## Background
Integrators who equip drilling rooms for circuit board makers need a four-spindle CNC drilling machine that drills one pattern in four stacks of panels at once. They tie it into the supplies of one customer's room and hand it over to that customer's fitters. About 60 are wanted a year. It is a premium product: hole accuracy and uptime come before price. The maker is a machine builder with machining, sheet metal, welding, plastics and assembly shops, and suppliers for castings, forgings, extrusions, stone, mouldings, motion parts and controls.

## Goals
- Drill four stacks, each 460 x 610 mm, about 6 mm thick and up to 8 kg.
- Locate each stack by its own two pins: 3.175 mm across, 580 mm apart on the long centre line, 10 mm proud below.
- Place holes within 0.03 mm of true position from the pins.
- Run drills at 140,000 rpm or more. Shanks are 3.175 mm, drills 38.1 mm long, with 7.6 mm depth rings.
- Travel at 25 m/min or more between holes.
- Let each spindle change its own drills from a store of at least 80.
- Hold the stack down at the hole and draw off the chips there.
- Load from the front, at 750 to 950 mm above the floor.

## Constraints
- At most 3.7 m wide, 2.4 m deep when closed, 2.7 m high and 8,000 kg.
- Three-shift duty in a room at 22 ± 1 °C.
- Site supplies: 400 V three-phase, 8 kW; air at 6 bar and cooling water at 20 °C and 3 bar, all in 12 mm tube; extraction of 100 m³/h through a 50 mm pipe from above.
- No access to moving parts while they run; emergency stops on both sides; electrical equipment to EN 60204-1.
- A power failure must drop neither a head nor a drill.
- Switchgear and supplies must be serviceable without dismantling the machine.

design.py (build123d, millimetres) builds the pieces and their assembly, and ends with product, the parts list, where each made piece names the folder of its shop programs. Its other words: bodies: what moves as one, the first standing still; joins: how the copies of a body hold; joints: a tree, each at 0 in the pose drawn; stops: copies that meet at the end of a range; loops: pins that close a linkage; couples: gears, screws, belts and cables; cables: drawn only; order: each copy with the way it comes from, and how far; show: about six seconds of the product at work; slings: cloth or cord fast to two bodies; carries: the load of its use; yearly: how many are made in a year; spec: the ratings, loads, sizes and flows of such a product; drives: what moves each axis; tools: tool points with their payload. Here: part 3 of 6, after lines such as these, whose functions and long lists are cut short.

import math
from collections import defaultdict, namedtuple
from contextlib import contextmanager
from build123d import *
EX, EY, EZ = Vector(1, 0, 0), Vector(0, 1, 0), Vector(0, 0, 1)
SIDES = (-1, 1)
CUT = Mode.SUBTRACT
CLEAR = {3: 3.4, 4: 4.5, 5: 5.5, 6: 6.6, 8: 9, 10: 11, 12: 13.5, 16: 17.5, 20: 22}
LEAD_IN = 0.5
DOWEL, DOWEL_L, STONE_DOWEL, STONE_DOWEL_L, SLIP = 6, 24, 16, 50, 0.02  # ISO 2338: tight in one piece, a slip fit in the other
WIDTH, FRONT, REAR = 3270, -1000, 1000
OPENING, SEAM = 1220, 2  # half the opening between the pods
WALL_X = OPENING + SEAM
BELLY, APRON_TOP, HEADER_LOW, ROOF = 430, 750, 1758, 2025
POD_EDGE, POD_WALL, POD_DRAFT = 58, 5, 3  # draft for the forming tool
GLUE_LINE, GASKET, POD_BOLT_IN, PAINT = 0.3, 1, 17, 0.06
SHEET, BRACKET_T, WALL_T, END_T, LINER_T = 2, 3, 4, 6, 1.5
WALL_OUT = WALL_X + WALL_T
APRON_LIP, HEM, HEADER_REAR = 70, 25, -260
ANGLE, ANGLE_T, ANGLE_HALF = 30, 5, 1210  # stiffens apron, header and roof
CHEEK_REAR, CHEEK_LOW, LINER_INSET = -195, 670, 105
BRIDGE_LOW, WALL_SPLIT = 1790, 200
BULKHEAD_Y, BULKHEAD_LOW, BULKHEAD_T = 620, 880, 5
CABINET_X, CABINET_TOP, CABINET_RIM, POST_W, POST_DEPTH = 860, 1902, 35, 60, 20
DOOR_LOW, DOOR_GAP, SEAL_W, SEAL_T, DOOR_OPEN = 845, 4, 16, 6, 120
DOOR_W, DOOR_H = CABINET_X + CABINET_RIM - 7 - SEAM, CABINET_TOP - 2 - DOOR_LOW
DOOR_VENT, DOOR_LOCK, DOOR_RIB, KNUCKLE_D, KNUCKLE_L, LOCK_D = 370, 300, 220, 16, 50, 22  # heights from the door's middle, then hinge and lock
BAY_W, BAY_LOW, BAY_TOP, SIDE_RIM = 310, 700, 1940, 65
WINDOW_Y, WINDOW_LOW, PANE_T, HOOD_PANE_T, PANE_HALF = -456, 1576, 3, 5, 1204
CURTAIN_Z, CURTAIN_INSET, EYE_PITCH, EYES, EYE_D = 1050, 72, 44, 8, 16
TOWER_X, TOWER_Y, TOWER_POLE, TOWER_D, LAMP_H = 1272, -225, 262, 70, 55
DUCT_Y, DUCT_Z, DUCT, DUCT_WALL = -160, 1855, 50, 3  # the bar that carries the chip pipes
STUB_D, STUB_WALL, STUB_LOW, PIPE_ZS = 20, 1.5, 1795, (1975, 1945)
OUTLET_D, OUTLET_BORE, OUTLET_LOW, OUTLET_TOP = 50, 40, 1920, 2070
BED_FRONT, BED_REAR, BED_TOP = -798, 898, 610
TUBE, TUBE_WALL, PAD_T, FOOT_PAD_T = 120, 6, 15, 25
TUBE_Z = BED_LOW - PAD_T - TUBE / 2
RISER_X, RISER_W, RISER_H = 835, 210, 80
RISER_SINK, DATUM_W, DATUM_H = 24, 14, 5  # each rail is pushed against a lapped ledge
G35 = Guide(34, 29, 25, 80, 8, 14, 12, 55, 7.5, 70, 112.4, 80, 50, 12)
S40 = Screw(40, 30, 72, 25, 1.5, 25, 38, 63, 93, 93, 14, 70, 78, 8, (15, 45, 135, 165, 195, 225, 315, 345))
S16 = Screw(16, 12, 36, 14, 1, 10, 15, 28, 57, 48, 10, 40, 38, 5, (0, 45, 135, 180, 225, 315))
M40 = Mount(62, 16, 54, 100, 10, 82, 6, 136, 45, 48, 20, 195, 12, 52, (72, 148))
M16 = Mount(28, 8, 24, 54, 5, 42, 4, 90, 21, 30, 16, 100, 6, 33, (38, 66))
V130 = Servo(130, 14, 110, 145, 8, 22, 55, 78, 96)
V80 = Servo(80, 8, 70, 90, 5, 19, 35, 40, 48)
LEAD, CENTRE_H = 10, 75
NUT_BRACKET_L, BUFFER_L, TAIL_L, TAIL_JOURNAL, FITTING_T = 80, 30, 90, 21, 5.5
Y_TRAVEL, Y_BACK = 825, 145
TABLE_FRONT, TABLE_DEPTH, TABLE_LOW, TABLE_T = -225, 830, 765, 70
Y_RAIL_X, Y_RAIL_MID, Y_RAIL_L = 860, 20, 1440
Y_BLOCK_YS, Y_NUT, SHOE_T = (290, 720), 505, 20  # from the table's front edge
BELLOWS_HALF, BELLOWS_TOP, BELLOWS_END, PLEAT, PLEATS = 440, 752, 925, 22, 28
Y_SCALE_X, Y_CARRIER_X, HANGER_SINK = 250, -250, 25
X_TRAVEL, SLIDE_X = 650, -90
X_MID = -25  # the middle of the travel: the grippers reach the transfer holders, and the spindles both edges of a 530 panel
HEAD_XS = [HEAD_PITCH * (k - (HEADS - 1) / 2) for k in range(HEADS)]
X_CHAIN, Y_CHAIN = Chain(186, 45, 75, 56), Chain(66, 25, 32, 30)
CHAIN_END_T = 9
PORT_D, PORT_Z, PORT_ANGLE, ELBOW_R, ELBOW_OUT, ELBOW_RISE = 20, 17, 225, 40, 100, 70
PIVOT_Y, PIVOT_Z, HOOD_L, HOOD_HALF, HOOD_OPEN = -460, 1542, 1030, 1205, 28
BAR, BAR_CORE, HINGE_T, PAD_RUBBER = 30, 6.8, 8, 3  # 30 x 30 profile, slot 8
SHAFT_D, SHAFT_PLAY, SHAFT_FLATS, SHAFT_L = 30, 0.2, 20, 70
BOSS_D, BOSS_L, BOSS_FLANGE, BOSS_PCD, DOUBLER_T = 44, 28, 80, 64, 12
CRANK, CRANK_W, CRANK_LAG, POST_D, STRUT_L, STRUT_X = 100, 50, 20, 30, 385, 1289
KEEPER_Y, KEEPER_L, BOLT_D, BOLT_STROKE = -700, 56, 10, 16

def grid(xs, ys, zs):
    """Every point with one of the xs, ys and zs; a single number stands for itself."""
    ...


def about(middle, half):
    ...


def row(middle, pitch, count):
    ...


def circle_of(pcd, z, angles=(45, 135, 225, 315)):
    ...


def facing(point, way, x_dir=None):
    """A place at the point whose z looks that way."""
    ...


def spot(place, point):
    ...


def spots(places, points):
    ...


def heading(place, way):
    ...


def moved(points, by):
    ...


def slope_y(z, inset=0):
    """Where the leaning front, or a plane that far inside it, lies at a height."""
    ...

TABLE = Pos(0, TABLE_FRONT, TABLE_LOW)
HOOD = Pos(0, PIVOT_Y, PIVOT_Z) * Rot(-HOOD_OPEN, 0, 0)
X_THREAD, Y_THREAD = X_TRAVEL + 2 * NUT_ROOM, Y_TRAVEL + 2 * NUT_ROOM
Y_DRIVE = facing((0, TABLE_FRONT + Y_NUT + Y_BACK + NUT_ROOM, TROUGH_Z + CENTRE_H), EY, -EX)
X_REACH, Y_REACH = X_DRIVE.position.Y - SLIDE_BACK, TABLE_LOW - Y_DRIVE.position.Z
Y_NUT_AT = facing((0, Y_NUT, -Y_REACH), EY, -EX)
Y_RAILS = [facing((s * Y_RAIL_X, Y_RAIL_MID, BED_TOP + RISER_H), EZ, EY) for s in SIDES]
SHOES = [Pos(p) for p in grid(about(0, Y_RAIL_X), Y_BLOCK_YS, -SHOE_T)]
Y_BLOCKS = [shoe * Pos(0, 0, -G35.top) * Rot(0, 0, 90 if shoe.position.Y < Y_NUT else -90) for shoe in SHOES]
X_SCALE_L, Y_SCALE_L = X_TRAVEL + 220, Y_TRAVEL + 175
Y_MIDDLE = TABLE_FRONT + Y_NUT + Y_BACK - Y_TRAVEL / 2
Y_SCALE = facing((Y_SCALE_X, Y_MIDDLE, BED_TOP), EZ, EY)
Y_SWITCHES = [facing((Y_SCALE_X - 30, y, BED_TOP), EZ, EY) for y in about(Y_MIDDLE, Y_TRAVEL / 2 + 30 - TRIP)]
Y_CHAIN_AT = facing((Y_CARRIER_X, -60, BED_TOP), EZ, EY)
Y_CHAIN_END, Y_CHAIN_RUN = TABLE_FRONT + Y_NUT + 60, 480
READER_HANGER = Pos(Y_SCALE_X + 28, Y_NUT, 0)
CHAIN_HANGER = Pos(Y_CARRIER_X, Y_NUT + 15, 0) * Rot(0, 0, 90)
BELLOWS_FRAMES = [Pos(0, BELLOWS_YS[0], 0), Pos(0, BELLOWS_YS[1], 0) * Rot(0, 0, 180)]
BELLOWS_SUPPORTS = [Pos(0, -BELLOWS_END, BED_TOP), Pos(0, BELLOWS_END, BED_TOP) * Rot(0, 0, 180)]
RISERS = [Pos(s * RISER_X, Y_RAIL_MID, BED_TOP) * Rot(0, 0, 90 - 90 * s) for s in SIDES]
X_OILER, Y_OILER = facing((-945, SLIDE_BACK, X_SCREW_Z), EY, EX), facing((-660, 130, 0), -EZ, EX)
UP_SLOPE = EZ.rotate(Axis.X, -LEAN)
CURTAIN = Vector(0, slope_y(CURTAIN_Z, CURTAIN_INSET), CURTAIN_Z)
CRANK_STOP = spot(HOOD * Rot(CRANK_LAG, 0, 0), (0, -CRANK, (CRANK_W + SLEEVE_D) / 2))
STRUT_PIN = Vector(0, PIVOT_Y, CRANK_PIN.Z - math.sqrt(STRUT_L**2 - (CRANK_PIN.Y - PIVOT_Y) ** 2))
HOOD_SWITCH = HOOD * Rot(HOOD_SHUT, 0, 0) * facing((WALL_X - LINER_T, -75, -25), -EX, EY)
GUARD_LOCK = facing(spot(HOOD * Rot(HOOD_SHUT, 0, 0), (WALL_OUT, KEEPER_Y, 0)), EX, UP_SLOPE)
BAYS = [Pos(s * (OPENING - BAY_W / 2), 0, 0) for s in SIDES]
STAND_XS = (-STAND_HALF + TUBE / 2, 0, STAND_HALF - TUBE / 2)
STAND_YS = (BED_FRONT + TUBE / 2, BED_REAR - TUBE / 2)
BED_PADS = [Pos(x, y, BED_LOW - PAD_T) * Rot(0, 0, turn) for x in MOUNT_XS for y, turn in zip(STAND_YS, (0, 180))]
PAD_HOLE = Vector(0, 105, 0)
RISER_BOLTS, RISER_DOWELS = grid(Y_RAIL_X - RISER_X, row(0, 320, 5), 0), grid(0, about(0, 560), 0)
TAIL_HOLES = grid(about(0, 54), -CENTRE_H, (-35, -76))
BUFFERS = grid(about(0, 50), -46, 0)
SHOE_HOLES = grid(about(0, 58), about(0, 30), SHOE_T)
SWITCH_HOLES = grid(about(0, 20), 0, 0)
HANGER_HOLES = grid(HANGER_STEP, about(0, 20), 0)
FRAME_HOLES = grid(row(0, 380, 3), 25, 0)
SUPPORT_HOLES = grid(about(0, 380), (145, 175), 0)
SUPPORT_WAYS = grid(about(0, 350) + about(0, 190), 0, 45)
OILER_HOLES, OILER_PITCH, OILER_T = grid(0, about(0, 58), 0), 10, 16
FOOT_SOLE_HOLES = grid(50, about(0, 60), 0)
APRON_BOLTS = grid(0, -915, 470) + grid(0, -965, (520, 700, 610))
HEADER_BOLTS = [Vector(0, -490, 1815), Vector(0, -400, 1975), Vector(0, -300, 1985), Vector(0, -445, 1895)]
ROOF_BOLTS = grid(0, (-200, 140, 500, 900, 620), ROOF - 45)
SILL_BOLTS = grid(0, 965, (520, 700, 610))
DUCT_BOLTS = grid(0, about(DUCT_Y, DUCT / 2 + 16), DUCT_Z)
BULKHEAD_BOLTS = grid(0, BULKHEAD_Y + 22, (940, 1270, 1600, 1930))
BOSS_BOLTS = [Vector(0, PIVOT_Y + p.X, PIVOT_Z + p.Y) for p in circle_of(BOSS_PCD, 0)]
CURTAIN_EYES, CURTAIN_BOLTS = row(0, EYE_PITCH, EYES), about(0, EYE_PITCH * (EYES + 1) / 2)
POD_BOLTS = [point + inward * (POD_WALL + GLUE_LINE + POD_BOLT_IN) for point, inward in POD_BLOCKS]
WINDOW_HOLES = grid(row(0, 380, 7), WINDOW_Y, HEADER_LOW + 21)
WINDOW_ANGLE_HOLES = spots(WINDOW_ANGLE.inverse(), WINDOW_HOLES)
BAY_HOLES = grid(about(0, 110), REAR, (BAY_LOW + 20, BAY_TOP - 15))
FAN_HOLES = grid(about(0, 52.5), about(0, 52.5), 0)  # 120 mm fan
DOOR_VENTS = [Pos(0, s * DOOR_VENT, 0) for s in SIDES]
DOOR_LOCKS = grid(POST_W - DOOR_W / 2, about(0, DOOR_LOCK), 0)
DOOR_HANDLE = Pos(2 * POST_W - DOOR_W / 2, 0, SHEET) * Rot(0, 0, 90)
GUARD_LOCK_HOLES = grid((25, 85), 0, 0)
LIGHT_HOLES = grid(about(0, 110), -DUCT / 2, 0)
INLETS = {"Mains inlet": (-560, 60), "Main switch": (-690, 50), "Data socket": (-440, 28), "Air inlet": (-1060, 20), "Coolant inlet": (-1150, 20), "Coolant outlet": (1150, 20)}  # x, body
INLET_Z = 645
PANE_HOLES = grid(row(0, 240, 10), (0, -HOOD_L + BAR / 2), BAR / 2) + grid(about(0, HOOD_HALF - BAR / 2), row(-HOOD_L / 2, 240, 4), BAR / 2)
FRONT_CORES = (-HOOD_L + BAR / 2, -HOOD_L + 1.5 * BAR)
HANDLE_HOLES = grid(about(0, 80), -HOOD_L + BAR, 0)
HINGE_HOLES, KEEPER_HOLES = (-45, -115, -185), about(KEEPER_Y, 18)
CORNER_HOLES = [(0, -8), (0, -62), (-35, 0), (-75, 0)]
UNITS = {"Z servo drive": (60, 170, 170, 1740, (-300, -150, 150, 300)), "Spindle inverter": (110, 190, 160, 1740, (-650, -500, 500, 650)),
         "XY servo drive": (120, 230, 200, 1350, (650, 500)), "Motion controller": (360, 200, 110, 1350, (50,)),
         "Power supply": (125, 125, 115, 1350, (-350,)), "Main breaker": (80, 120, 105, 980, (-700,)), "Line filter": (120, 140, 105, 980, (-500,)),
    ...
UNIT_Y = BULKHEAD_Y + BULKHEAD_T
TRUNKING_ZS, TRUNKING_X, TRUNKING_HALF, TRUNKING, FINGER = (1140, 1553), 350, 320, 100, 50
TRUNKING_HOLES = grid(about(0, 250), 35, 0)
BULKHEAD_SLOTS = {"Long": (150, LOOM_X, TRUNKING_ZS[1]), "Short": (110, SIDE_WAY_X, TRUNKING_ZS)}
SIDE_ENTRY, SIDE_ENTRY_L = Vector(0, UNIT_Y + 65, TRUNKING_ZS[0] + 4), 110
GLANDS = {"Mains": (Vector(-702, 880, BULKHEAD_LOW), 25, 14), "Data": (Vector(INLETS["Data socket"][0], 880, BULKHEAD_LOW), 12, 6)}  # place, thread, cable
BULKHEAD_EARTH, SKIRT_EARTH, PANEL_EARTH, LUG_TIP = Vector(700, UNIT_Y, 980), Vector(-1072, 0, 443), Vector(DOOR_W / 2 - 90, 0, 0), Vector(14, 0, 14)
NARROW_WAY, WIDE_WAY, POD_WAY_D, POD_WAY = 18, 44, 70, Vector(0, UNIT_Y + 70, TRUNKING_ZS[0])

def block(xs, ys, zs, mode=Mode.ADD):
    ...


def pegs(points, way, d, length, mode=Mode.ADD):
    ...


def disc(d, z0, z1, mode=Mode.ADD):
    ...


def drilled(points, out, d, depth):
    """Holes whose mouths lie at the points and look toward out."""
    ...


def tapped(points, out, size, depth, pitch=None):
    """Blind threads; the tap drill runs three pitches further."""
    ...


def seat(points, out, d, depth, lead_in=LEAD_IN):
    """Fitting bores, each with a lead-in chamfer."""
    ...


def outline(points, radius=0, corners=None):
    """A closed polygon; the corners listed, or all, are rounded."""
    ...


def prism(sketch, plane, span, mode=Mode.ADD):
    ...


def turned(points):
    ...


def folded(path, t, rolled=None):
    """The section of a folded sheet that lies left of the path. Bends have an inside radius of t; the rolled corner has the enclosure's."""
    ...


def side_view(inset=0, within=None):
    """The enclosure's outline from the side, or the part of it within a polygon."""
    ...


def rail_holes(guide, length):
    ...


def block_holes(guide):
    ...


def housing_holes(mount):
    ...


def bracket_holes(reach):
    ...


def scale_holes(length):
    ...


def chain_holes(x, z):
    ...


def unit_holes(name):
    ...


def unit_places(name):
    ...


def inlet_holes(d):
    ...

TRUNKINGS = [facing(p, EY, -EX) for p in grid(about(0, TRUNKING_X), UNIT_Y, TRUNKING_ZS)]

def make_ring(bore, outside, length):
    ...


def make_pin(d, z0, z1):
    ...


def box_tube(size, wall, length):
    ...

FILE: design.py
def make_pod_block():
    with BuildPart() as lug:
        prism(outline([(0, 0), (32, 0), (32, 30), (30 * math.tan(math.radians(POD_DRAFT)), 30)]), Plane.XZ, about(0, 30))
        tapped([(POD_BOLT_IN, 0, 0)], -EZ, 6, 14)
    return lug.part


def switch_bolts():
    return [Vector(0, p.Y, p.Z) for p in spots(HOOD_SWITCH, SWITCH_HOLES)]


def make_cheek():
    within = [(FRONT - 20, 0), (BED_FRONT - 5, 0), (BED_FRONT - 5, CHEEK_LOW), (CHEEK_REAR, CHEEK_LOW), (CHEEK_REAR, BRIDGE_LOW),
              (WALL_SPLIT - 1, BRIDGE_LOW), (WALL_SPLIT - 1, ROOF + 20), (FRONT - 20, ROOF + 20)]
    with BuildPart() as cheek:
        prism(side_view(POD_WALL + 1, within), Plane.YZ, (0, WALL_T))
        drilled(APRON_BOLTS + HEADER_BOLTS + DUCT_BOLTS + ROOF_BOLTS[:2] + POD_BOLTS[:4], -EX, CLEAR[6], WALL_T)
        drilled([CURTAIN + UP_SLOPE * s for s in CURTAIN_BOLTS], -EX, CLEAR[8], WALL_T)
        drilled([CURTAIN + UP_SLOPE * s for s in CURTAIN_EYES], -EX, EYE_D + 0.6, WALL_T)
        drilled([STRUT_PIN, CRANK_STOP] + BOSS_BOLTS, -EX, CLEAR[8], WALL_T)
        drilled([HOOD.position], -EX, SHAFT_D + 2, WALL_T)
        drilled(switch_bolts(), -EX, 4, WALL_T)
        drilled(moved(spots(GUARD_LOCK, GUARD_LOCK_HOLES), -EX * WALL_OUT), -EX, 5, WALL_T)
        drilled([GUARD_LOCK.position - EX * WALL_OUT], -EX, BOLT_D + 0.5, WALL_T)
        drilled([sum(switch_bolts(), Vector()) / 2], -EX, 9, WALL_T)
    return cheek.part


def make_doubler():  # carries the hood's bearing, stop and gas spring
    low = STRUT_PIN.Z - PIVOT_Z - 25
    corners = [(48, 82), (-115, 82), (-115, 20), (-65, -120), (-25, low), (25, low), (48, -120)]
    with BuildPart() as plate:
        with BuildSketch(Plane.YZ):
            add(outline([(PIVOT_Y + y, PIVOT_Z + z) for y, z in corners], 10))
            SlotCenterPoint((HOOD_SWITCH.position.Y, HOOD_SWITCH.position.Z), (switch_bolts()[0].Y, switch_bolts()[0].Z), 18, mode=CUT)
        extrude(amount=DOUBLER_T)
        drilled([HOOD.position], -EX, SHAFT_D + 2, DOUBLER_T)
        drilled([STRUT_PIN, CRANK_STOP], -EX, 8, DOUBLER_T)
        drilled(BOSS_BOLTS, -EX, 6, DOUBLER_T)
    return plate.part


def make_left_liner():
    top = HEADER_LOW - 4
    with BuildPart() as liner:
        prism(outline([(slope_y(CHEEK_LOW, LINER_INSET), CHEEK_LOW), (CHEEK_REAR, CHEEK_LOW), (CHEEK_REAR, top), (slope_y(top, LINER_INSET), top)], 6), Plane.YZ, (0, LINER_T))
        drilled([HOOD.position], -EX, SHAFT_D + 2, LINER_T)
    return liner.part


def make_right_liner():
    with BuildPart() as liner:
        add(make_left_liner())
        drilled(switch_bolts(), -EX, CLEAR[4], LINER_T)
        drilled([sum(switch_bolts(), Vector()) / 2], -EX, 9, LINER_T)
    return liner.part


def make_rear_wall():
    within = [(WALL_SPLIT + 1, BRIDGE_LOW), (BULKHEAD_Y, BRIDGE_LOW), (BULKHEAD_Y, CHEEK_LOW), (BED_REAR + 5, CHEEK_LOW), (BED_REAR + 5, 0),
              (REAR + 20, 0), (REAR + 20, ROOF + 20), (WALL_SPLIT + 1, ROOF + 20)]
    with BuildPart() as wall:
        prism(side_view(POD_WALL + 1, within), Plane.YZ, (0, WALL_T))
        drilled(SILL_BOLTS + ROOF_BOLTS[2:] + POD_BOLTS[4:], -EX, CLEAR[6], WALL_T)
        drilled(BULKHEAD_BOLTS, -EX, CLEAR[5], WALL_T)
        drilled([POD_WAY], -EX, POD_WAY_D, WALL_T)
    return wall.part


def make_wall_foot():
    with BuildPart() as foot:
        prism(outline([(0, 0), (80, 0), (80, 8), (8, 8), (8, 120), (0, 120)]), Plane.XZ, about(0, 100))
        drilled(FOOT_SOLE_HOLES, -EZ, CLEAR[10], 8)
    return foot.part


def make_apron():
    with BuildPart() as apron:
        prism(folded([(FRONT + APRON_LIP, APRON_TOP), (FRONT, APRON_TOP), (FRONT, BELLY), (BED_FRONT - 5, BELLY)], SHEET, 2), Plane.YZ, about(0, OPENING))
    return apron.part


def make_header():
    path = [(HEADER_REAR, ROOF), (slope_y(ROOF), ROOF), (slope_y(HEADER_LOW), HEADER_LOW), (WINDOW_Y, HEADER_LOW)]
    with BuildPart() as header:
        prism(folded(path, SHEET, 1), Plane.YZ, about(0, OPENING))
    return header.part


def make_edge_angle():
    with BuildPart() as angle:
        prism(outline([(0, 0), (ANGLE, 0), (ANGLE, ANGLE_T), (ANGLE_T, ANGLE_T), (ANGLE_T, ANGLE), (0, ANGLE)]), Plane.YZ, about(0, ANGLE_HALF))
    return angle.part


def make_window_angle():
    with BuildPart() as angle:
        add(make_edge_angle())
        drilled(WINDOW_ANGLE_HOLES, -EZ, 5, ANGLE_T)
    return angle.part


def panel_holes(upper):
    return [p for p in spots(BAYS, BAY_HOLES) if (p.Z > APRON_TOP) == upper]


def sill_holes():
    return panel_holes(False) + [p for x, d in INLETS.values() for p in moved(inlet_holes(d), Vector(x, REAR, INLET_Z))]


def make_roof():
    front = HEADER_REAR + SEAM
    with BuildPart() as roof:
        prism(folded([(REAR, CABINET_TOP + SEAM), (REAR, ROOF), (front, ROOF), (front, ROOF - HEM)], SHEET, 1), Plane.YZ, about(0, OPENING))
        drilled([(0, DUCT_Y, ROOF)], EZ, OUTLET_D + 4, SHEET)
        drilled(panel_holes(True), EY, CLEAR[5], SHEET)
    return roof.part


def make_sill():
    lip = REAR - APRON_LIP
    with BuildPart() as sill:
        prism(folded([(BED_REAR + 5, BELLY), (REAR, BELLY), (REAR, APRON_TOP), (lip, APRON_TOP)], SHEET, 1), Plane.YZ, about(0, OPENING))
        drilled(sill_holes(), EY, CLEAR[5], SHEET)
        for x, d in INLETS.values():
            drilled([(x, REAR, INLET_Z)], EY, d + 1, SHEET)
    return sill.part


def end_plate(within, bolts):
    with BuildPart() as plate:
        prism(side_view(SHEET, within), Plane.YZ, (0, END_T))
        drilled(bolts, -EX, 6, END_T)
    return plate.part


def make_apron_end():
    return end_plate([(FRONT - 20, 0), (-890, 0), (-890, 500), (-940, 550), (-940, APRON_TOP - 6), (FRONT - 20, APRON_TOP - 6)], APRON_BOLTS)


def make_header_end():
    return end_plate([(-600, HEADER_LOW + 8), (-464, HEADER_LOW + 8), (-464, 1820), (-380, 1950), (HEADER_REAR - 6, 1950), (HEADER_REAR - 6, ROOF + 20), (-600, ROOF + 20)], HEADER_BOLTS)


def make_roof_end():
    with BuildPart() as plate:
        add(end_plate([(HEADER_REAR + 10, ROOF - 62), (REAR + 20, ROOF - 62), (REAR + 20, ROOF + 20), (HEADER_REAR + 10, ROOF + 20)], ROOF_BOLTS))
        drilled(POD_BOLTS[3:5], -EX, 18, END_T)
    return plate.part


def make_sill_end():
    return end_plate([(REAR + 20, 0), (940, 0), (940, APRON_TOP - 6), (REAR + 20, APRON_TOP - 6)], SILL_BOLTS)

def make_rear_panel():  # a door of the cabinet
    with BuildPart() as panel:
        with BuildSketch():
            RectangleRounded(DOOR_W, DOOR_H, 8)
            with Locations(spots(DOOR_VENTS, grid(0, row(0, 12, 8), 0))):
                SlotOverall(88, 8, mode=CUT)
        extrude(amount=SHEET)
        drilled(DOOR_LOCKS, -EZ, LOCK_D + 0.5, SHEET)
        drilled([PANEL_EARTH + EZ * SHEET] + spots(DOOR_HANDLE, handle_feet()), EZ, CLEAR[6], SHEET)
        drilled(spots(DOOR_VENTS, FAN_HOLES), -EZ, CLEAR[4], SHEET)
    return panel.part


def make_door_rib():
    with BuildPart() as rib:
        prism(folded([(POST_DEPTH, 0), (0, 0), (0, -POST_DEPTH)], SHEET), Plane.YZ, about(0, DOOR_W / 2 - 45))
    return rib.part


def make_door_seal():
    with BuildPart() as seal:
        with BuildSketch():
            RectangleRounded(DOOR_W - 10, DOOR_H - 12, 6)
            RectangleRounded(DOOR_W - 10 - 2 * SEAL_W, DOOR_H - 12 - 2 * SEAL_W, 6, mode=CUT)
        extrude(amount=-SEAL_T)
    return seal.part


def make_frame_knuckle():
    """The lower half of a weld-on hinge, with its pin. Its y points away from the frame."""
    with BuildPart() as knuckle:
        disc(KNUCKLE_D, -KNUCKLE_L, 0)
        block(about(0, 4), (-KNUCKLE_D / 2 - SHEET - DOOR_GAP, 0), (-KNUCKLE_L, 0))
        add(make_pin(8.9, -1, 30))
    return knuckle.part


def make_door_knuckle(side):
    """The upper half; its x points along the door. Its heel meets the frame when the door is open."""
    with BuildPart() as knuckle:
        disc(KNUCKLE_D, 0, KNUCKLE_L)
        block((0, 24), about(0, KNUCKLE_D / 2), (0.5, KNUCKLE_L))
        with Locations(Rot(0, 0, side * DOOR_OPEN)):
            block((-10, -2), (0, side * (KNUCKLE_D / 2 + SHEET + DOOR_GAP)), (0.5, KNUCKLE_L))
        seat([Vector()], -EZ, 9, 32)
    return knuckle.part


def make_lock_barrel():
    with BuildPart() as barrel:
        turned([(6.05, -16), (LOCK_D / 2, -16), (LOCK_D / 2, SHEET), (14, SHEET), (13, SHEET + 4), (8.5, SHEET + 4), (8.5, -4), (6.05, -4)])
    return barrel.part


def make_lock_cam():
    behind = -DOOR_GAP - POST_DEPTH
    with BuildPart() as cam:
        turned([(0, behind), (8, behind), (8, -16.05), (6, -16.05), (6, -4), (8, -4), (8, -2), (0, -2)])
        block(about(0, 4), about(0, 4), (behind - 3.8, SHEET + 3))
        tapped([EZ * (behind - 3.8)], -EZ, 5, 12)
    return cam.part


def make_lock_tongue():
    """A quarter turn of the key draws its ramp behind the post."""
    behind = -DOOR_GAP - POST_DEPTH
    with BuildPart() as tongue:
        prism(outline([(-11, behind - 4), (11, behind - 4), (11, behind - 2), (6, behind), (-6, behind), (-11, behind - 2)]), Plane.YZ, (-42, 10))
        block(about(0, 4.05), about(0, 4.05), (behind - 4, behind), CUT)
    return tongue.part


def make_filter():
    with BuildPart() as grille:
        with BuildSketch():
            RectangleRounded(126, 126, 6)
        extrude(amount=10)
        with Locations(grid(0, row(0, 12, 8), 0)):
            Box(88, 8, 20, mode=CUT)  # the mat behind the louvres is not drawn
        drilled(FAN_HOLES, -EZ, CLEAR[4], 10)
    return grille.part


def make_bay_cover():  # hangs on its upper screws by keyholes
    with BuildPart() as cover:
        with BuildSketch(Plane.XZ.offset(-REAR)):
            with Locations((0, (BAY_LOW + BAY_TOP) / 2)):
                RectangleRounded(BAY_W, BAY_TOP - BAY_LOW, 8)
            with Locations([(p.X, p.Z - 12) for p in BAY_HOLES if p.Z > APRON_TOP]):
                Circle(5.5, mode=CUT)
                Rectangle(CLEAR[5], 12, align=(Align.CENTER, Align.MIN), mode=CUT)
        extrude(amount=-LINER_T)
        drilled(BAY_HOLES, -EY, CLEAR[5], LINER_T)
    return cover.part


def make_cabinet_floor():
    top = BULKHEAD_LOW + SHEET
    with BuildPart() as floor:
        prism(folded([(REAR, APRON_TOP + SEAM), (REAR, top), (UNIT_Y, top)], SHEET), Plane.YZ, about(0, CABINET_X + SIDE_RIM))
        for point, thread, _ in GLANDS.values():
            drilled([point], -EZ, thread + 0.5, SHEET)
    return floor.part


def make_cabinet_lid():
    with BuildPart() as lid:
        prism(folded([(REAR, CABINET_TOP - CABINET_RIM), (REAR, CABINET_TOP), (UNIT_Y, CABINET_TOP)], SHEET), Plane.YZ, about(0, CABINET_X))
    return lid.part


def make_right_cabinet_side():
    with BuildPart() as wall:
        prism(folded([(CABINET_X + SIDE_RIM, REAR), (CABINET_X, REAR), (CABINET_X, UNIT_Y)], SHEET), Plane.XY, (BULKHEAD_LOW + SHEET, CABINET_TOP))
        with BuildSketch(Plane.YZ.offset(CABINET_X)):
            with Locations((SIDE_ENTRY.Y, SIDE_ENTRY.Z)):
                SlotOverall(SIDE_ENTRY_L, 50)
        extrude(amount=SHEET, mode=CUT)
    return wall.part


def make_left_cabinet_side():
    with BuildPart() as wall:
        add(make_right_cabinet_side())
        mirror(about=Plane.YZ, mode=Mode.REPLACE)
    return wall.part


def make_cabinet_post():
    half, inner = POST_W / 2, REAR - POST_DEPTH
    with BuildPart() as post:
        prism(folded([(half, inner), (half, REAR), (-half, REAR), (-half, inner)], SHEET), Plane.XY, (BULKHEAD_LOW + SHEET, CABINET_TOP - CABINET_RIM))
    return post.part


def make_fan():  # frame and wheel in one
    with BuildPart() as fan:
        with BuildSketch():
            RectangleRounded(120, 120, 6)
            Circle(57, mode=CUT)
            Circle(24)
            with PolarLocations(40, 7):
                Rectangle(38, 9, rotation=20)
        extrude(amount=-38)
        tapped(FAN_HOLES, EZ, 4, 12)
    return fan.part


def make_bulkhead():
    flange = BULKHEAD_Y + 34
    with BuildPart() as bulkhead:
        prism(folded([(-WALL_X, flange), (-WALL_X, BULKHEAD_Y), (WALL_X, BULKHEAD_Y), (WALL_X, flange)], BULKHEAD_T), Plane.XY, (BULKHEAD_LOW, ROOF - 65))
        for side in SIDES:
            drilled(moved(BULKHEAD_BOLTS, EX * (side * WALL_X)), EX * side, 5, BULKHEAD_T)
        drilled([p for name in UNITS for p in spots(unit_places(name), unit_holes(name))] + spots(TRUNKINGS, TRUNKING_HOLES), EY, 5, BULKHEAD_T)
        drilled([BULKHEAD_EARTH], EY, CLEAR[6], BULKHEAD_T)
        with BuildSketch(Plane.XZ.offset(-UNIT_Y)):
            for length, x, z in BULKHEAD_SLOTS.values():
                with Locations(grid(about(0, x), z, 0)):
                    SlotOverall(length, 50)
        extrude(amount=BULKHEAD_T, mode=CUT)
    return bulkhead.part


def make_slot_grommet(length, wall=BULKHEAD_T, slit=None):  # with a slit, its lips close round the cables; they are drawn open
    with BuildPart() as grommet:
        for more, low, high in ((4, 0, 2), (0, -wall, 0), (2, -wall - 1, -wall)):
            with BuildSketch(Plane.XY.offset(low)):
                SlotOverall(length + more, 50 + more)
                SlotOverall(*slit or (length - 5, 45), mode=CUT)
            extrude(amount=high - low)
    return grommet.part


def make_earth_lug():
    with BuildPart() as lug:
        disc(12, 0, 1)
        block((0, LUG_TIP.X), about(0, 2.5), (0, 1))
        pegs([LUG_TIP], -EZ, 6, LUG_TIP.Z)
        disc(6.4, 0, 1, CUT)
    return lug.part


def make_unit(name):  # a case with two lugs, without its terminals and plugs
    width, height, depth = UNITS[name][:3]
    with BuildPart() as unit:
        block(about(0, width / 2), about(0, height / 2), (0, depth))
        chamfer(unit.edges().group_by(Axis.Z)[-1], 3)
        block(about(0, width / 2), about(0, height / 2 + 16), (0, 4))
        block(about(0, width / 2 - 8), (8 - height / 2, 24 - height / 2), (depth, depth + 8))
        with Locations(grid(0, row(height / 6, height / 12, 4), depth)):
            Box(width - 20, 3, 4, mode=CUT)
        drilled(unit_holes(name), -EZ, CLEAR[5], 4)
    return unit.part


def make_trunking():
    with BuildPart() as trunking:
        block(about(0, TRUNKING_HALF), about(0, TRUNKING / 2), (0, TRUNKING + 10))
        block(about(0, TRUNKING_HALF), about(0, TRUNKING / 2 - 2), (4, TRUNKING + 10), CUT)
        with Locations(grid(row(0, FINGER, 13), 0, 6)):
            Box(24, TRUNKING, 2 * TRUNKING, align=(Align.CENTER, Align.CENTER, Align.MIN), mode=CUT)
        drilled(TRUNKING_HOLES, -EZ, CLEAR[5], 4)
    return trunking.part


def make_inlet(d):
    with BuildPart() as inlet:
        with BuildSketch():
            RectangleRounded(d + 34, d + 8, 6)
        extrude(amount=4)
        disc(d, -20, 30)
        disc(d - 6, 8, 30, CUT)
        drilled(inlet_holes(d), -EZ, CLEAR[5], 4)
    return inlet.part


def make_main_switch():
    d = INLETS["Main switch"][1]
    with BuildPart() as switch:
        add(make_inlet(d))
        disc(d, 8, 30, CUT)
        block(about(0, 6), about(0, d / 2 - 2), (8, 28))
    return switch.part


def make_duct_bar():
    with BuildPart() as bar:
        add(box_tube(DUCT, DUCT_WALL, 2 * (WALL_X - END_T)))
        drilled(grid(HEAD_XS, 0, -DUCT / 2), -EZ, STUB_D + 0.1, DUCT)
        drilled(LIGHT_HOLES, -EY, 5, DUCT_WALL)
    return bar.part


def pipe_legs(k):
    """Rise and run of an outer or an inner head's chip pipe."""
    return PIPE_ZS[k] - STUB_LOW, -HEAD_XS[k] - OUTLET_BORE / 2


def chip_pipe(rise, run):
    with BuildPart() as pipe:
        with BuildLine(Plane.XZ):
            FilletPolyline((0, 0), (0, rise), (run, rise), radius=ELBOW_R)
        with BuildSketch():
            Circle(STUB_D / 2)
            Circle(STUB_D / 2 - STUB_WALL, mode=CUT)
        sweep()
    return pipe.part


def make_duct():
    return chip_pipe(*pipe_legs(0))


def make_duct_end():
    with BuildPart() as plate:
        with BuildSketch(Plane.YZ):
            RectangleRounded(DUCT + 56, DUCT + 14, 6)
        extrude(amount=END_T)
        drilled(moved(DUCT_BOLTS, -Vector(0, DUCT_Y, DUCT_Z)), -EX, 6, END_T)
    return plate.part


def make_hose_stub():
    return chip_pipe(*pipe_legs(1))


def make_duct_outlet():
    with BuildPart() as outlet:
        add(make_ring(OUTLET_BORE, OUTLET_D, OUTLET_TOP - OUTLET_LOW))
        drilled([(OUTLET_D / 2, 0, z - OUTLET_LOW) for z in PIPE_ZS], EX, STUB_D + 0.1, OUTLET_D)
    return outlet.part


def make_duct_plug():  # comes out for cleaning
    with BuildPart() as plug:
        disc(OUTLET_BORE + 0.4, 0, 12)
        chamfer(plug.edges().sort_by(Axis.Z)[-1], 1.5)
        disc(OUTLET_D + 4, -5, 0)
    return plug.part


def make_work_light():
    with BuildPart() as light:
        block(about(0, 140), (-DUCT / 2 - 40, -DUCT / 2), (-77, -15))
        fillet(light.edges().filter_by(Axis.X).group_by(Axis.Z)[0], 14)
        block(about(0, 125), (-DUCT / 2 - 4, -DUCT / 2), (-15, 10))
        drilled(LIGHT_HOLES, EY, CLEAR[5], 4)
    return light.part


def make_curtain():
    with BuildPart() as curtain:
        block(about(0, CURTAIN_BOLTS[1] + 15), about(0, 15), (-30, 0))
        tapped(grid(CURTAIN_BOLTS, 0, 0), EZ, 8, 12)
        pegs(grid(CURTAIN_EYES, 0, 0), EZ, EYE_D, WALL_T + 3)
        drilled(grid(CURTAIN_EYES, 0, WALL_T + 3), EZ, 7, 5)
    return curtain.part


def make_guard_lock():
    with BuildPart() as lock:
        block(about(0, 16), about(0, 16), (0, 70))
        block((16, 95), about(0, 16), (0, 6))
        block((35, 75), about(0, 16), (6, 40))
        disc(BOLT_D + 0.1, 0, 50, CUT)
        disc(20.1, 40 - BOLT_STROKE, 50, CUT)
        drilled(GUARD_LOCK_HOLES, -EZ, CLEAR[5], 6)
    return lock.part


def make_guard_bolt():
    with BuildPart() as bolt:
        disc(BOLT_D, -WALL_T, 40)
        chamfer(bolt.edges().sort_by(Axis.Z)[0], 1)
        disc(20, 40, 50)
    return bolt.part


def make_button_body():
    with BuildPart() as body:
        turned([(0, -50), (10, -50), (10, -20), (11, -20), (11, 0), (31, 0), (31, 2), (15, 3), (15, 14), (0, 14)])
    return body.part


def make_button_head(d, height):
    with BuildPart() as head:
        disc(20, 14, 14 + height / 2)
        disc(d, 14 + height / 2, 14 + height)
        fillet(head.edges().sort_by(Axis.Z)[-1], height / 3)
    return head.part


def make_tower_pole():
    r = TOWER_D / 2
    with BuildPart() as pole:
        turned([(0, -20), (11, -20), (11, 0), (24, 0), (24, 6), (10, 14), (10, TOWER_POLE - 45), (r, TOWER_POLE - 35), (r, TOWER_POLE), (0, TOWER_POLE)])
    return pole.part


def make_tower_lamp():
    with BuildPart() as lamp:
        disc(TOWER_D, 0, LAMP_H)
        chamfer(lamp.edges().filter_by(GeomType.CIRCLE), 2)
    return lamp.part


def make_window():
    with BuildPart() as pane:
        block(about(0, PANE_HALF), (WINDOW_Y, WINDOW_Y + PANE_T), (WINDOW_LOW, HEADER_LOW + 34))
        drilled(WINDOW_HOLES, -EY, CLEAR[6], PANE_T)
    return pane.part


def window_bar_section():
    slot = PANE_T / 2 + 0.1
    return [(-7, -6), (7, -6), (7, 12), (slot, 12), (slot, 0), (-slot, 0), (-slot, 12), (-7, 12)]


def make_window_bar():
    with BuildPart() as bar:
        prism(outline(window_bar_section()), Plane.YZ, about(0, PANE_HALF))
    return bar.part


# Hood


def bar_section(cells):
    """Slotted profile, one or two cells wide."""
    half = [(4.1, -1), (4.1, 2.2), (8.2, 2.2), (8.2, 5), (4.2, 9)]
    slot = outline(half + [(-u, v) for u, v in half[::-1]])
    centres = row(0, BAR, cells)
    with BuildSketch() as section:
        RectangleRounded(cells * BAR, BAR, 2)
        with Locations([Pos(u, s * BAR / 2) * Rot(0, 0, 90 + 90 * s) for u in centres for s in SIDES] + [Pos(s * cells * BAR / 2, 0) * Rot(0, 0, 90 * s) for s in SIDES]):
            add(slot, mode=CUT)
        with Locations(grid(centres, 0, 0)):
            Circle(BAR_CORE / 2, mode=CUT)
        if cells > 1:
            web = [(4, -11), (9, -4), (9, 4), (4, 11)]
            add(outline(web + [(-u, -v) for u, v in web]), mode=CUT)
    return section.sketch


def cross_bar(cells):
    half = HOOD_HALF - BAR
    with BuildPart() as bar:
        prism(bar_section(cells), Plane.YZ, about(0, half))
        for side in SIDES:
            drilled(grid(side * half, row(0, BAR, cells), 0), EX * side, 8, 26)
    return bar.part


def make_rear_bar():
    return cross_bar(1)


def make_front_bar():
    with BuildPart() as bar:
        add(cross_bar(2))
        drilled([(p.X, 0, BAR / 2) for p in HANDLE_HOLES], EZ, CLEAR[6], BAR)
    return bar.part


def make_side_bar():
    with BuildPart() as bar:
        prism(bar_section(1), Plane.XZ, (-BAR / 2, HOOD_L))
        drilled(grid(BAR / 2, (0, *FRONT_CORES), 0), EX, CLEAR[8], BAR)
    return bar.part


def make_slot_nut():
    with BuildPart() as nut:
        prism(outline([(-6.5, -2.2), (6.5, -2.2), (6.5, -5), (4, -7.4), (-4, -7.4), (-6.5, -5)]), Plane.YZ, about(0, 8))
        disc(5, -8, 0, CUT)
    return nut.part


def make_hood_pane():
    with BuildPart() as pane:
        block(about(0, PANE_HALF), (1 - HOOD_L, BAR / 2), (BAR / 2, BAR / 2 + HOOD_PANE_T))
        drilled(PANE_HOLES + moved(HANDLE_HOLES, EZ * (BAR / 2)), -EZ, CLEAR[6], HOOD_PANE_T)
    return pane.part


def make_keeper():  # takes the guard lock's bolt
    with BuildPart() as keeper:
        with BuildSketch(Plane.YZ):
            with Locations((KEEPER_Y, 0)):
                RectangleRounded(KEEPER_L, BAR - 2, 5)
                Circle(BOLT_D / 2 + 1, mode=CUT)
        extrude(amount=HINGE_T)
        drilled(grid(0, KEEPER_HOLES, 0), -EX, CLEAR[5], HINGE_T)
    return keeper.part


def make_corner_plate():
    with BuildPart() as plate:
        prism(outline([(14, 14), (-90, 14), (-90, -14), (-14, -80), (14, -80)], 4), Plane.XY, (0, BRACKET_T))
        drilled([(x, y, 0) for x, y in CORNER_HOLES], -EZ, CLEAR[5], BRACKET_T)
    return plate.part


def two_flats(play=0):
    with BuildSketch() as sketch:
        Circle(SHAFT_D / 2 + play)
        Rectangle(2 * SHAFT_D, SHAFT_FLATS + 2 * play, mode=Mode.INTERSECT)
    return sketch.sketch


def make_hinge_plate():
    tip = HINGE_HOLES[-1] - 17
    with BuildPart() as plate:
        prism(outline([(28, -25), (28, 25), (-22, 25), (-42, 14), (tip, 14), (tip, -14), (-42, -14), (-22, -25)], 10), Plane.YZ, (0, HINGE_T))
        prism(two_flats(0.1), Plane.YZ, (0, HINGE_T), CUT)
        drilled(grid(0, HINGE_HOLES, 0), -EX, CLEAR[5], HINGE_T)
    return plate.part


def make_crank():
    with BuildPart() as crank:
        with BuildSketch(Plane.YZ):
            with Locations(Rot(0, 0, CRANK_LAG) * Pos(-CRANK / 2, 0)):
                SlotCenterToCenter(CRANK, CRANK_W)
            add(two_flats(0.1), mode=CUT)
        extrude(amount=HINGE_T)
        drilled([spot(Rot(CRANK_LAG, 0, 0), (0, -CRANK, 0))], -EX, 8, HINGE_T)
    return crank.part


def make_hood_shaft():
    with BuildPart() as shaft:
        disc(SHAFT_D - SHAFT_PLAY, 0, SHAFT_L)
        for ends in ((0, HINGE_T), (SHAFT_L - HINGE_T, SHAFT_L)):
            for side in SIDES:
                block(about(0, SHAFT_D), (side * SHAFT_FLATS / 2, side * SHAFT_D), ends, CUT)
        disc(8.5, 0, SHAFT_L, CUT)
    return shaft.part


def make_hood_bearing():
    r = SHAFT_D / 2
    with BuildPart() as bearing:
        turned([(r, 0), (BOSS_FLANGE / 2, 0), (BOSS_FLANGE / 2, 8), (BOSS_D / 2, 8), (BOSS_D / 2, BOSS_L), (r + LEAD_IN, BOSS_L), (r, BOSS_L - LEAD_IN)])
        drilled(circle_of(BOSS_PCD, 0), -EZ, CLEAR[6], 8)
    return bearing.part


def strut_post(length):
    with BuildPart() as post:
        disc(POST_D, 0, length)
        disc(12, length, length + 11)
        disc(8.5, 0, length + 11, CUT)
    return post.part


def make_long_post():
    return strut_post(STRUT_X - 5 - WALL_OUT - DOUBLER_T)


def make_short_post():
    return strut_post(STRUT_X - 5 - HOOD_HALF - SHAFT_L)


def make_strut_tube():
    with BuildPart() as tube:
        disc(20, -5, 5)
        block((0, 20), about(0, 5), about(0, 5))
        pegs([(20, 0, 0)], EX, 18, 192)
        pegs([(25, 0, 0)], EX, 8.1, 187, CUT)
        pegs([(40, 0, 0)], EX, 15.1, 160, CUT)
        disc(12.1, -5, 5, CUT)
    return tube.part


def make_strut_rod():
    with BuildPart() as rod:
        pegs([(STRUT_L, 0, -5)], EZ, 20, 10)
        pegs([(STRUT_L, 0, 0)], -EX, 8, 205)
        pegs([(STRUT_L - 205, 0, 0)], EX, 15, 10)
        pegs([(STRUT_L, 0, -5)], EZ, 12.1, 10, CUT)
    return rod.part


def handle_feet():
    return grid(about(0, HANDLE_HOLES[1].X), 0, 0)


def make_handle():
    span = HANDLE_HOLES[1].X
    with BuildPart() as handle:
        with BuildLine(Plane.XZ):
            FilletPolyline((-span, 0), (-span, 48), (span, 48), (span, 0), radius=24)
        with BuildSketch():
            with Locations((-span, 0)):
                Circle(9)
        sweep()
        tapped(handle_feet(), -EZ, 6, 14)
    return handle.part


def make_hood_pad():
    with BuildPart() as pad:
        with BuildSketch():
            RectangleRounded(24, 20, 3)
        extrude(amount=PAD_RUBBER)
    return pad.part


# Where each copy goes, in the order of assembly. Every thread on table, slide, heads and hood takes medium threadlocker.

places, bodies, joins, stops, order = defaultdict(list), defaultdict(list), [], [], []
benches = [order]
joints, couples, drives, loops, lugs = [], [], [], [], {}


def copies(name, body, at):
    names = []
    for place in at if isinstance(at, list) else [at]:
        places[name].append(place)
        names.append(f"{name}-{len(places[name])}")
    bodies[body] += names
    return names


def step(names, way):
    """One step of the order; way is the move, or the moves, from its place outward."""
    benches[-1].append({"put": names, "path": way} if isinstance(way, list) else {"put": names, "from": way.normalized(), "travel": way.length})
    return names


def put(name, body, at, way):
    return step(copies(name, body, at), way)


def put_unit(parts, at, way):
    return step([copies(name, body, at)[0] for name, body in parts.items()], way)


def fasten(size, length, body, frame, points, out, grip=0, kind="Screw", then=None):
    """Screws whose heads bear grip away from the points, which are given in the frame or frames; then is a second move, out of a narrow place."""
    names = []
    for place in frame if isinstance(frame, list) else [frame]:
        way = heading(place, out) * (length + (10 if then else 2))
        names += put(f"{kind} M{size}x{length}", body, [place * facing(p + out * grip, out) for p in points], [way, then] if then else way)
    return names


def join(how, firsts, seconds):
    joins.extend([a, b, how] for a in firsts for b in seconds)


@contextmanager
def aside(name, way):
    benches.append([])
    yield
    steps = benches.pop()
    benches[-1].append({"group": name, "steps": steps})
    step(["@" + name], way)


def joint(name, kind, on, moves, at, axis, span=None, **more):
    joints.append({"name": name, "type": kind, "on": on, "moves": moves, "at": at, "axis": axis, **({"range": span} if span else {}), **more})


def stop(name, at, first, second):
    stops.append({"joint": name, "at": at, "between": [first, second]})


def dowel(body, frame, points, out, into, name="Dowel", length=DOWEL_L):  # m6 pins in H7 holes, drawn at their nominal size
    """Pins that stand half out of a face."""
    join("press", put(name, body, [frame * facing(p - out * (length / 2), out) for p in points], heading(frame, out) * length), into)


def earth_stud(name, point, out, wall, body="frame"):
    """A screw through a bare spot of a wall, with a ring lug under its nut."""
    lugs[name] = facing(point, out, EX)
    fasten(6, 10 if wall == SHEET else 12, body, ORIGIN, [point], -out, wall, BUTTON)
    put("Earth lug", body, lugs[name], out * 20)
    put("Earth nut", body, lugs[name] * Pos(0, 0, 1), out * 20)


ORIGIN, BUTTON = Pos(0, 0, 0), "Button screw"
X_RANGE, Y_RANGE = list(about(X_MID - SLIDE_X, X_TRAVEL / 2)), [Y_BACK - Y_TRAVEL, Y_BACK]
SERVO_L = {"X": 205, "Y": 225, "Z": 165}
SERVO_NM = {"X": 6.4, "Y": 10, "Z": 2.4}
SERVO_RPM, SCREW_EFFICIENCY, AIR_MPA = 3000, 0.9, 0.6
CASSETTE_COLOURS = ("White", "Red", "Violet", "White", "Violet", "Red", "Violet", "Green", "White", "Red", "Violet", "White", "White", "Red", "Violet", "Red")


def fit_base():
    middle = (BED_FRONT + BED_REAR) / 2
    rails = put("Stand rail", "frame", [Pos(0, y, TUBE_Z) for y in STAND_YS], EZ * 200)
    ties = put("Stand tie", "frame", [Pos(x, middle, TUBE_Z) * Rot(0, 0, 90 if x > 0 else -90) for x in STAND_XS], EZ * 200)
    join("weld", rails, ties)
    feet = [Pos(pad.position.X, pad.position.Y, 0) for pad in BED_PADS]
    for pads in (put("Foot pad", "frame", [f * Pos(0, 0, TUBE_Z - TUBE / 2 - FOOT_PAD_T) for f in feet], -EZ * 40), put("Bed pad", "frame", BED_PADS, EZ * 40)):
        for k, pad in enumerate(pads):
            join("weld", [pad], [rails[k % 2]])
    for rail, side, y in zip(rails, SIDES, (BED_FRONT, BED_REAR)):
        join("weld", put("Long skirt", "frame", Pos(0, y + side * SHEET, 0) * Rot(0, 0, 90 + 90 * side), EY * (side * 100)), [rail])  # stitched from behind
    earth_stud("Stand", Vector(-SKIRT_EARTH.X, BED_REAR + SHEET, SKIRT_EARTH.Z), EY, SHEET)
    for k, foot in enumerate(feet, 1):
        with aside(f"mount {k}", -EZ * 80):
            put("Levelling mount", "frame", foot, EZ * 80)
            put("Mount nut", "frame", foot * Pos(0, 0, TUBE_Z - TUBE / 2 - FOOT_PAD_T - 21.5), EZ * 80)
    bed = put("Bed", "frame", ORIGIN, EZ * 300)
    fasten(16, 40, "frame", ORIGIN, spots(BED_PADS, [PAD_HOLE]), -EZ)
    for riser in RISERS:
        dowel("frame", riser, RISER_DOWELS, EZ, bed, "Granite dowel", STONE_DOWEL_L)
    put("Riser", "frame", RISERS, EZ * 100)
    fasten(12, 80, "frame", RISERS, RISER_BOLTS, EZ, RISER_H - RISER_SINK)


def fit_bearings(size, at, fixed, rotor, shaft, way):
    rings = put_unit({f"{size} inner ring": rotor, f"{size} outer ring": fixed}, at, way)
    join("press", rings[:1], shaft)  # a k5 journal, drawn at its nominal size


def fit_drive_end(axis, name, frame, fixed, shaft, nut, small):
    """Spacer, lock nut, coupling and servo of one axis, with its rotor's joint and its rating."""
    screw, mount, servo = (S16, M16, V80) if small else (S40, M40, V130)
    rotor, along, kind = f"{name} screw", heading(frame, EZ), "Z" if small else "XY"
    put(f"{kind} spacer", rotor, frame * Pos(0, 0, 2 * mount.bearing_w), along * mount.length)
    put(f"{kind} lock nut", rotor, frame * Pos(0, 0, screw.journal_l - screw.thread_l), along * mount.length)
    coupling = put(f"{kind} coupling", rotor, frame * Pos(0, 0, screw.journal_l + 2), along * mount.length)
    motor = put_unit({f"{axis} servo": fixed, f"{axis} servo rotor": rotor}, frame * Pos(0, 0, mount.length) * Rot(0, 0, 180 * small), along * (servo.shaft_l + 20))
    fasten(servo.bolt, 16 if small else 25, fixed, frame, circle_of(servo.pcd, mount.length), EZ, servo.flange_t)
    join("clamp", coupling, shaft + motor[1:])
    joint(rotor, "hinge", fixed, rotor, frame.position, along)
    couples.append({"follows": rotor, "drive": name, "ratio": -360 / LEAD, "between": shaft + nut, "unit": True})
    newtons = round(SERVO_NM[axis] * 2000 * math.pi * SCREW_EFFICIENCY / LEAD, -1)
    drives.append({"joint": name, "by": motor, "rated": newtons, "peak": 3 * newtons, "speed": SERVO_RPM * LEAD / 60, "brake": small})


def fit_long_axis(axis, frame, nut_at, reach, thread, moving, span):
    name, rotor, along, up = axis.lower(), f"{axis.lower()} screw", heading(frame, EZ), heading(frame, EY)
    tail, flange = frame * Pos(0, 0, -thread), nut_at * Pos(0, 0, -NUT_BRACKET_L / 2)
    with aside(f"{name} drive", up * 300):
        shaft, nut = copies(f"{axis} ball screw", rotor, frame), copies(f"{axis} ball nut", moving, flange)
        step(shaft + nut, up * 100)
        bracket = put(f"{axis} nut bracket", moving, nut_at, along * thread)
        fasten(S40.bolt, 30, moving, flange, circle_of(S40.pcd, 0, S40.angles), -EZ, S40.flange_t)
        put("XY bearing cap", "frame", frame, along * 150)
        for k in range(2):
            fit_bearings("7206", frame * Pos(0, 0, k * M40.bearing_w), "frame", rotor, shaft, along * 150)
        put("XY housing", "frame", frame, along * 150)
        fasten(M40.cap_bolt, 20, "frame", frame, circle_of(M40.cap_pcd, 0, (0, 90, 180, 270)), -EZ, M40.cap_t, then=heading(frame, EX + EY) * 100)
        near = put("XY buffer", "frame", [frame * facing(p, -EZ) for p in BUFFERS], -along * 20)
        fit_drive_end(axis, name, frame, "frame", shaft, nut, False)
        fit_bearings("6206", tail * Pos(0, 0, -M40.bearing_w), "frame", rotor, shaft, -along * 40)
        join("snap", put("Circlip", rotor, tail * Pos(0, 0, -M40.bearing_w - 1.5), -along * 20), shaft)
        put("Tail block", "frame", tail, -along * 60)  # the outer ring floats in it as the screw warms
        far = put("XY buffer", "frame", [tail * Pos(p) for p in BUFFERS], along * 20)
    fasten(M40.bolt, 50, "frame", frame, housing_holes(M40), EY, CENTRE_H - M40.floor)
    fasten(12, 80, "frame", tail, TAIL_HOLES, EY, CENTRE_H - 25)
    put("Fitting plate", moving, nut_at * facing((0, reach - FITTING_T, 0), EY, EX), up * 50)
    joint(name, "slide", "frame", moving, nut_at.position, along, span)
    stop(name, span[0], bracket[0], far[0])
    stop(name, span[1], bracket[0], near[0])


def fit_rails(axis, guide, frames, length, body):
    put(f"{axis} rail", body, frames, heading(frames[0], EZ) * 100)
    fasten(guide.screw, 30 if guide is G35 else 16, body, frames, rail_holes(guide, length), EZ, guide.height - guide.sink)


def fit_scale(axis, frame, length, reader_at, fixed, moving):
    step(copies(f"{axis} scale", fixed, frame) + copies(f"{axis} reader", moving, frame * Pos(reader_at, 0, 0)), heading(frame, EZ) * 100)
    fasten(5, 20, fixed, frame, scale_holes(length), EZ, 10)


def fit_carrier(name, chain, frame, end, moving):
    step(copies(f"{name} cable carrier", "frame", frame) + copies(f"{name} carrier end", moving, frame * Pos(end, 0, 2 * chain.radius + chain.height)), EZ * 200)
    fasten(5, 12, "frame", frame, chain_holes(0, 0), EZ, 3, BUTTON)

def fit_table():
    fit_rails("Y", G35, Y_RAILS, Y_RAIL_L, "frame")
    blocks = [TABLE * b for b in Y_BLOCKS]
    put("Y block", "table", blocks, EY * 900)
    fit_long_axis("Y", Y_DRIVE, TABLE * Y_NUT_AT, Y_REACH, Y_THREAD, "table", Y_RANGE)
    fit_scale("Y", Y_SCALE, Y_SCALE_L, TABLE_FRONT + Y_NUT - Y_MIDDLE, "frame", "table")
    put("Limit switch", "frame", Y_SWITCHES, EZ * 100)
    fasten(4, 12, "frame", Y_SWITCHES, SWITCH_HOLES, EZ, 4)
    fit_carrier("Y", Y_CHAIN, Y_CHAIN_AT, Y_CHAIN_END, "table")
    for name, place, top in (("Reader hanger", READER_HANGER, G35.top), ("Carrier hanger", CHAIN_HANGER, 2 * Y_CHAIN.radius + Y_CHAIN.height + CHAIN_END_T)):
        put(name, "table", TABLE * place, EZ * 100)
        fasten(5, 10, "table", TABLE * place, grid(0, about(0, 20), BED_TOP + top - TABLE_LOW), EZ, BRACKET_T, BUTTON)
    join("glue", put("Bellows runner", "frame", [Pos(s * (BELLOWS_HALF - 12), 0, BED_TOP) for s in SIDES], EZ * 50), ["Bed-1"])
    put("Shoe", "table", [TABLE * shoe for shoe in SHOES], EZ * 50)
    fasten(8, 20, "table", ORIGIN, spots(blocks, block_holes(G35)), EZ, SHOE_T - 10)
    with aside("table", EZ * 300):
        put("Table", "table", TABLE, EZ * 100)
        frames = put("Bellows frame", "table", [TABLE * f for f in BELLOWS_FRAMES], -EZ * 50)
        fasten(5, 12, "table", TABLE, spots(BELLOWS_FRAMES, FRAME_HOLES), -EZ, BRACKET_T, BUTTON)
        put("Y oil distributor", "table", TABLE * Y_OILER, -EZ * 50)
        fasten(5, 25, "table", TABLE * Y_OILER, OILER_HOLES, EZ, OILER_T)
    fasten(10, 60, "table", TABLE, spots(SHOES, SHOE_HOLES), EZ, TABLE_T - 28)
    fasten(10, 65, "table", TABLE, spots(Y_NUT_AT, bracket_holes(Y_REACH)), EZ, TABLE_T - 28)
    fasten(5, 50, "table", TABLE, spots([READER_HANGER, CHAIN_HANGER], HANGER_HOLES), EZ, TABLE_T - HANGER_SINK)
    for end, side, support, frame in zip(("Front", "Rear"), SIDES, BELLOWS_SUPPORTS, frames):
        bellows = put(f"{end} bellows", "frame", support, EY * (side * 1000))
        join("glue", bellows, put(f"{end} support", "frame", support, EY * (side * 250)) + [frame])  # self-adhesive hook-and-loop tape
        fasten(6, 16, "frame", support, SUPPORT_HOLES, EZ, BRACKET_T, BUTTON)
    join("snap", put("Wide grommet", "frame", [facing(p + EY * BRACKET_T, EY) for p in spots(BELLOWS_SUPPORTS[1], SUPPORT_WAYS)], EY * 20), ["Rear support-1"])
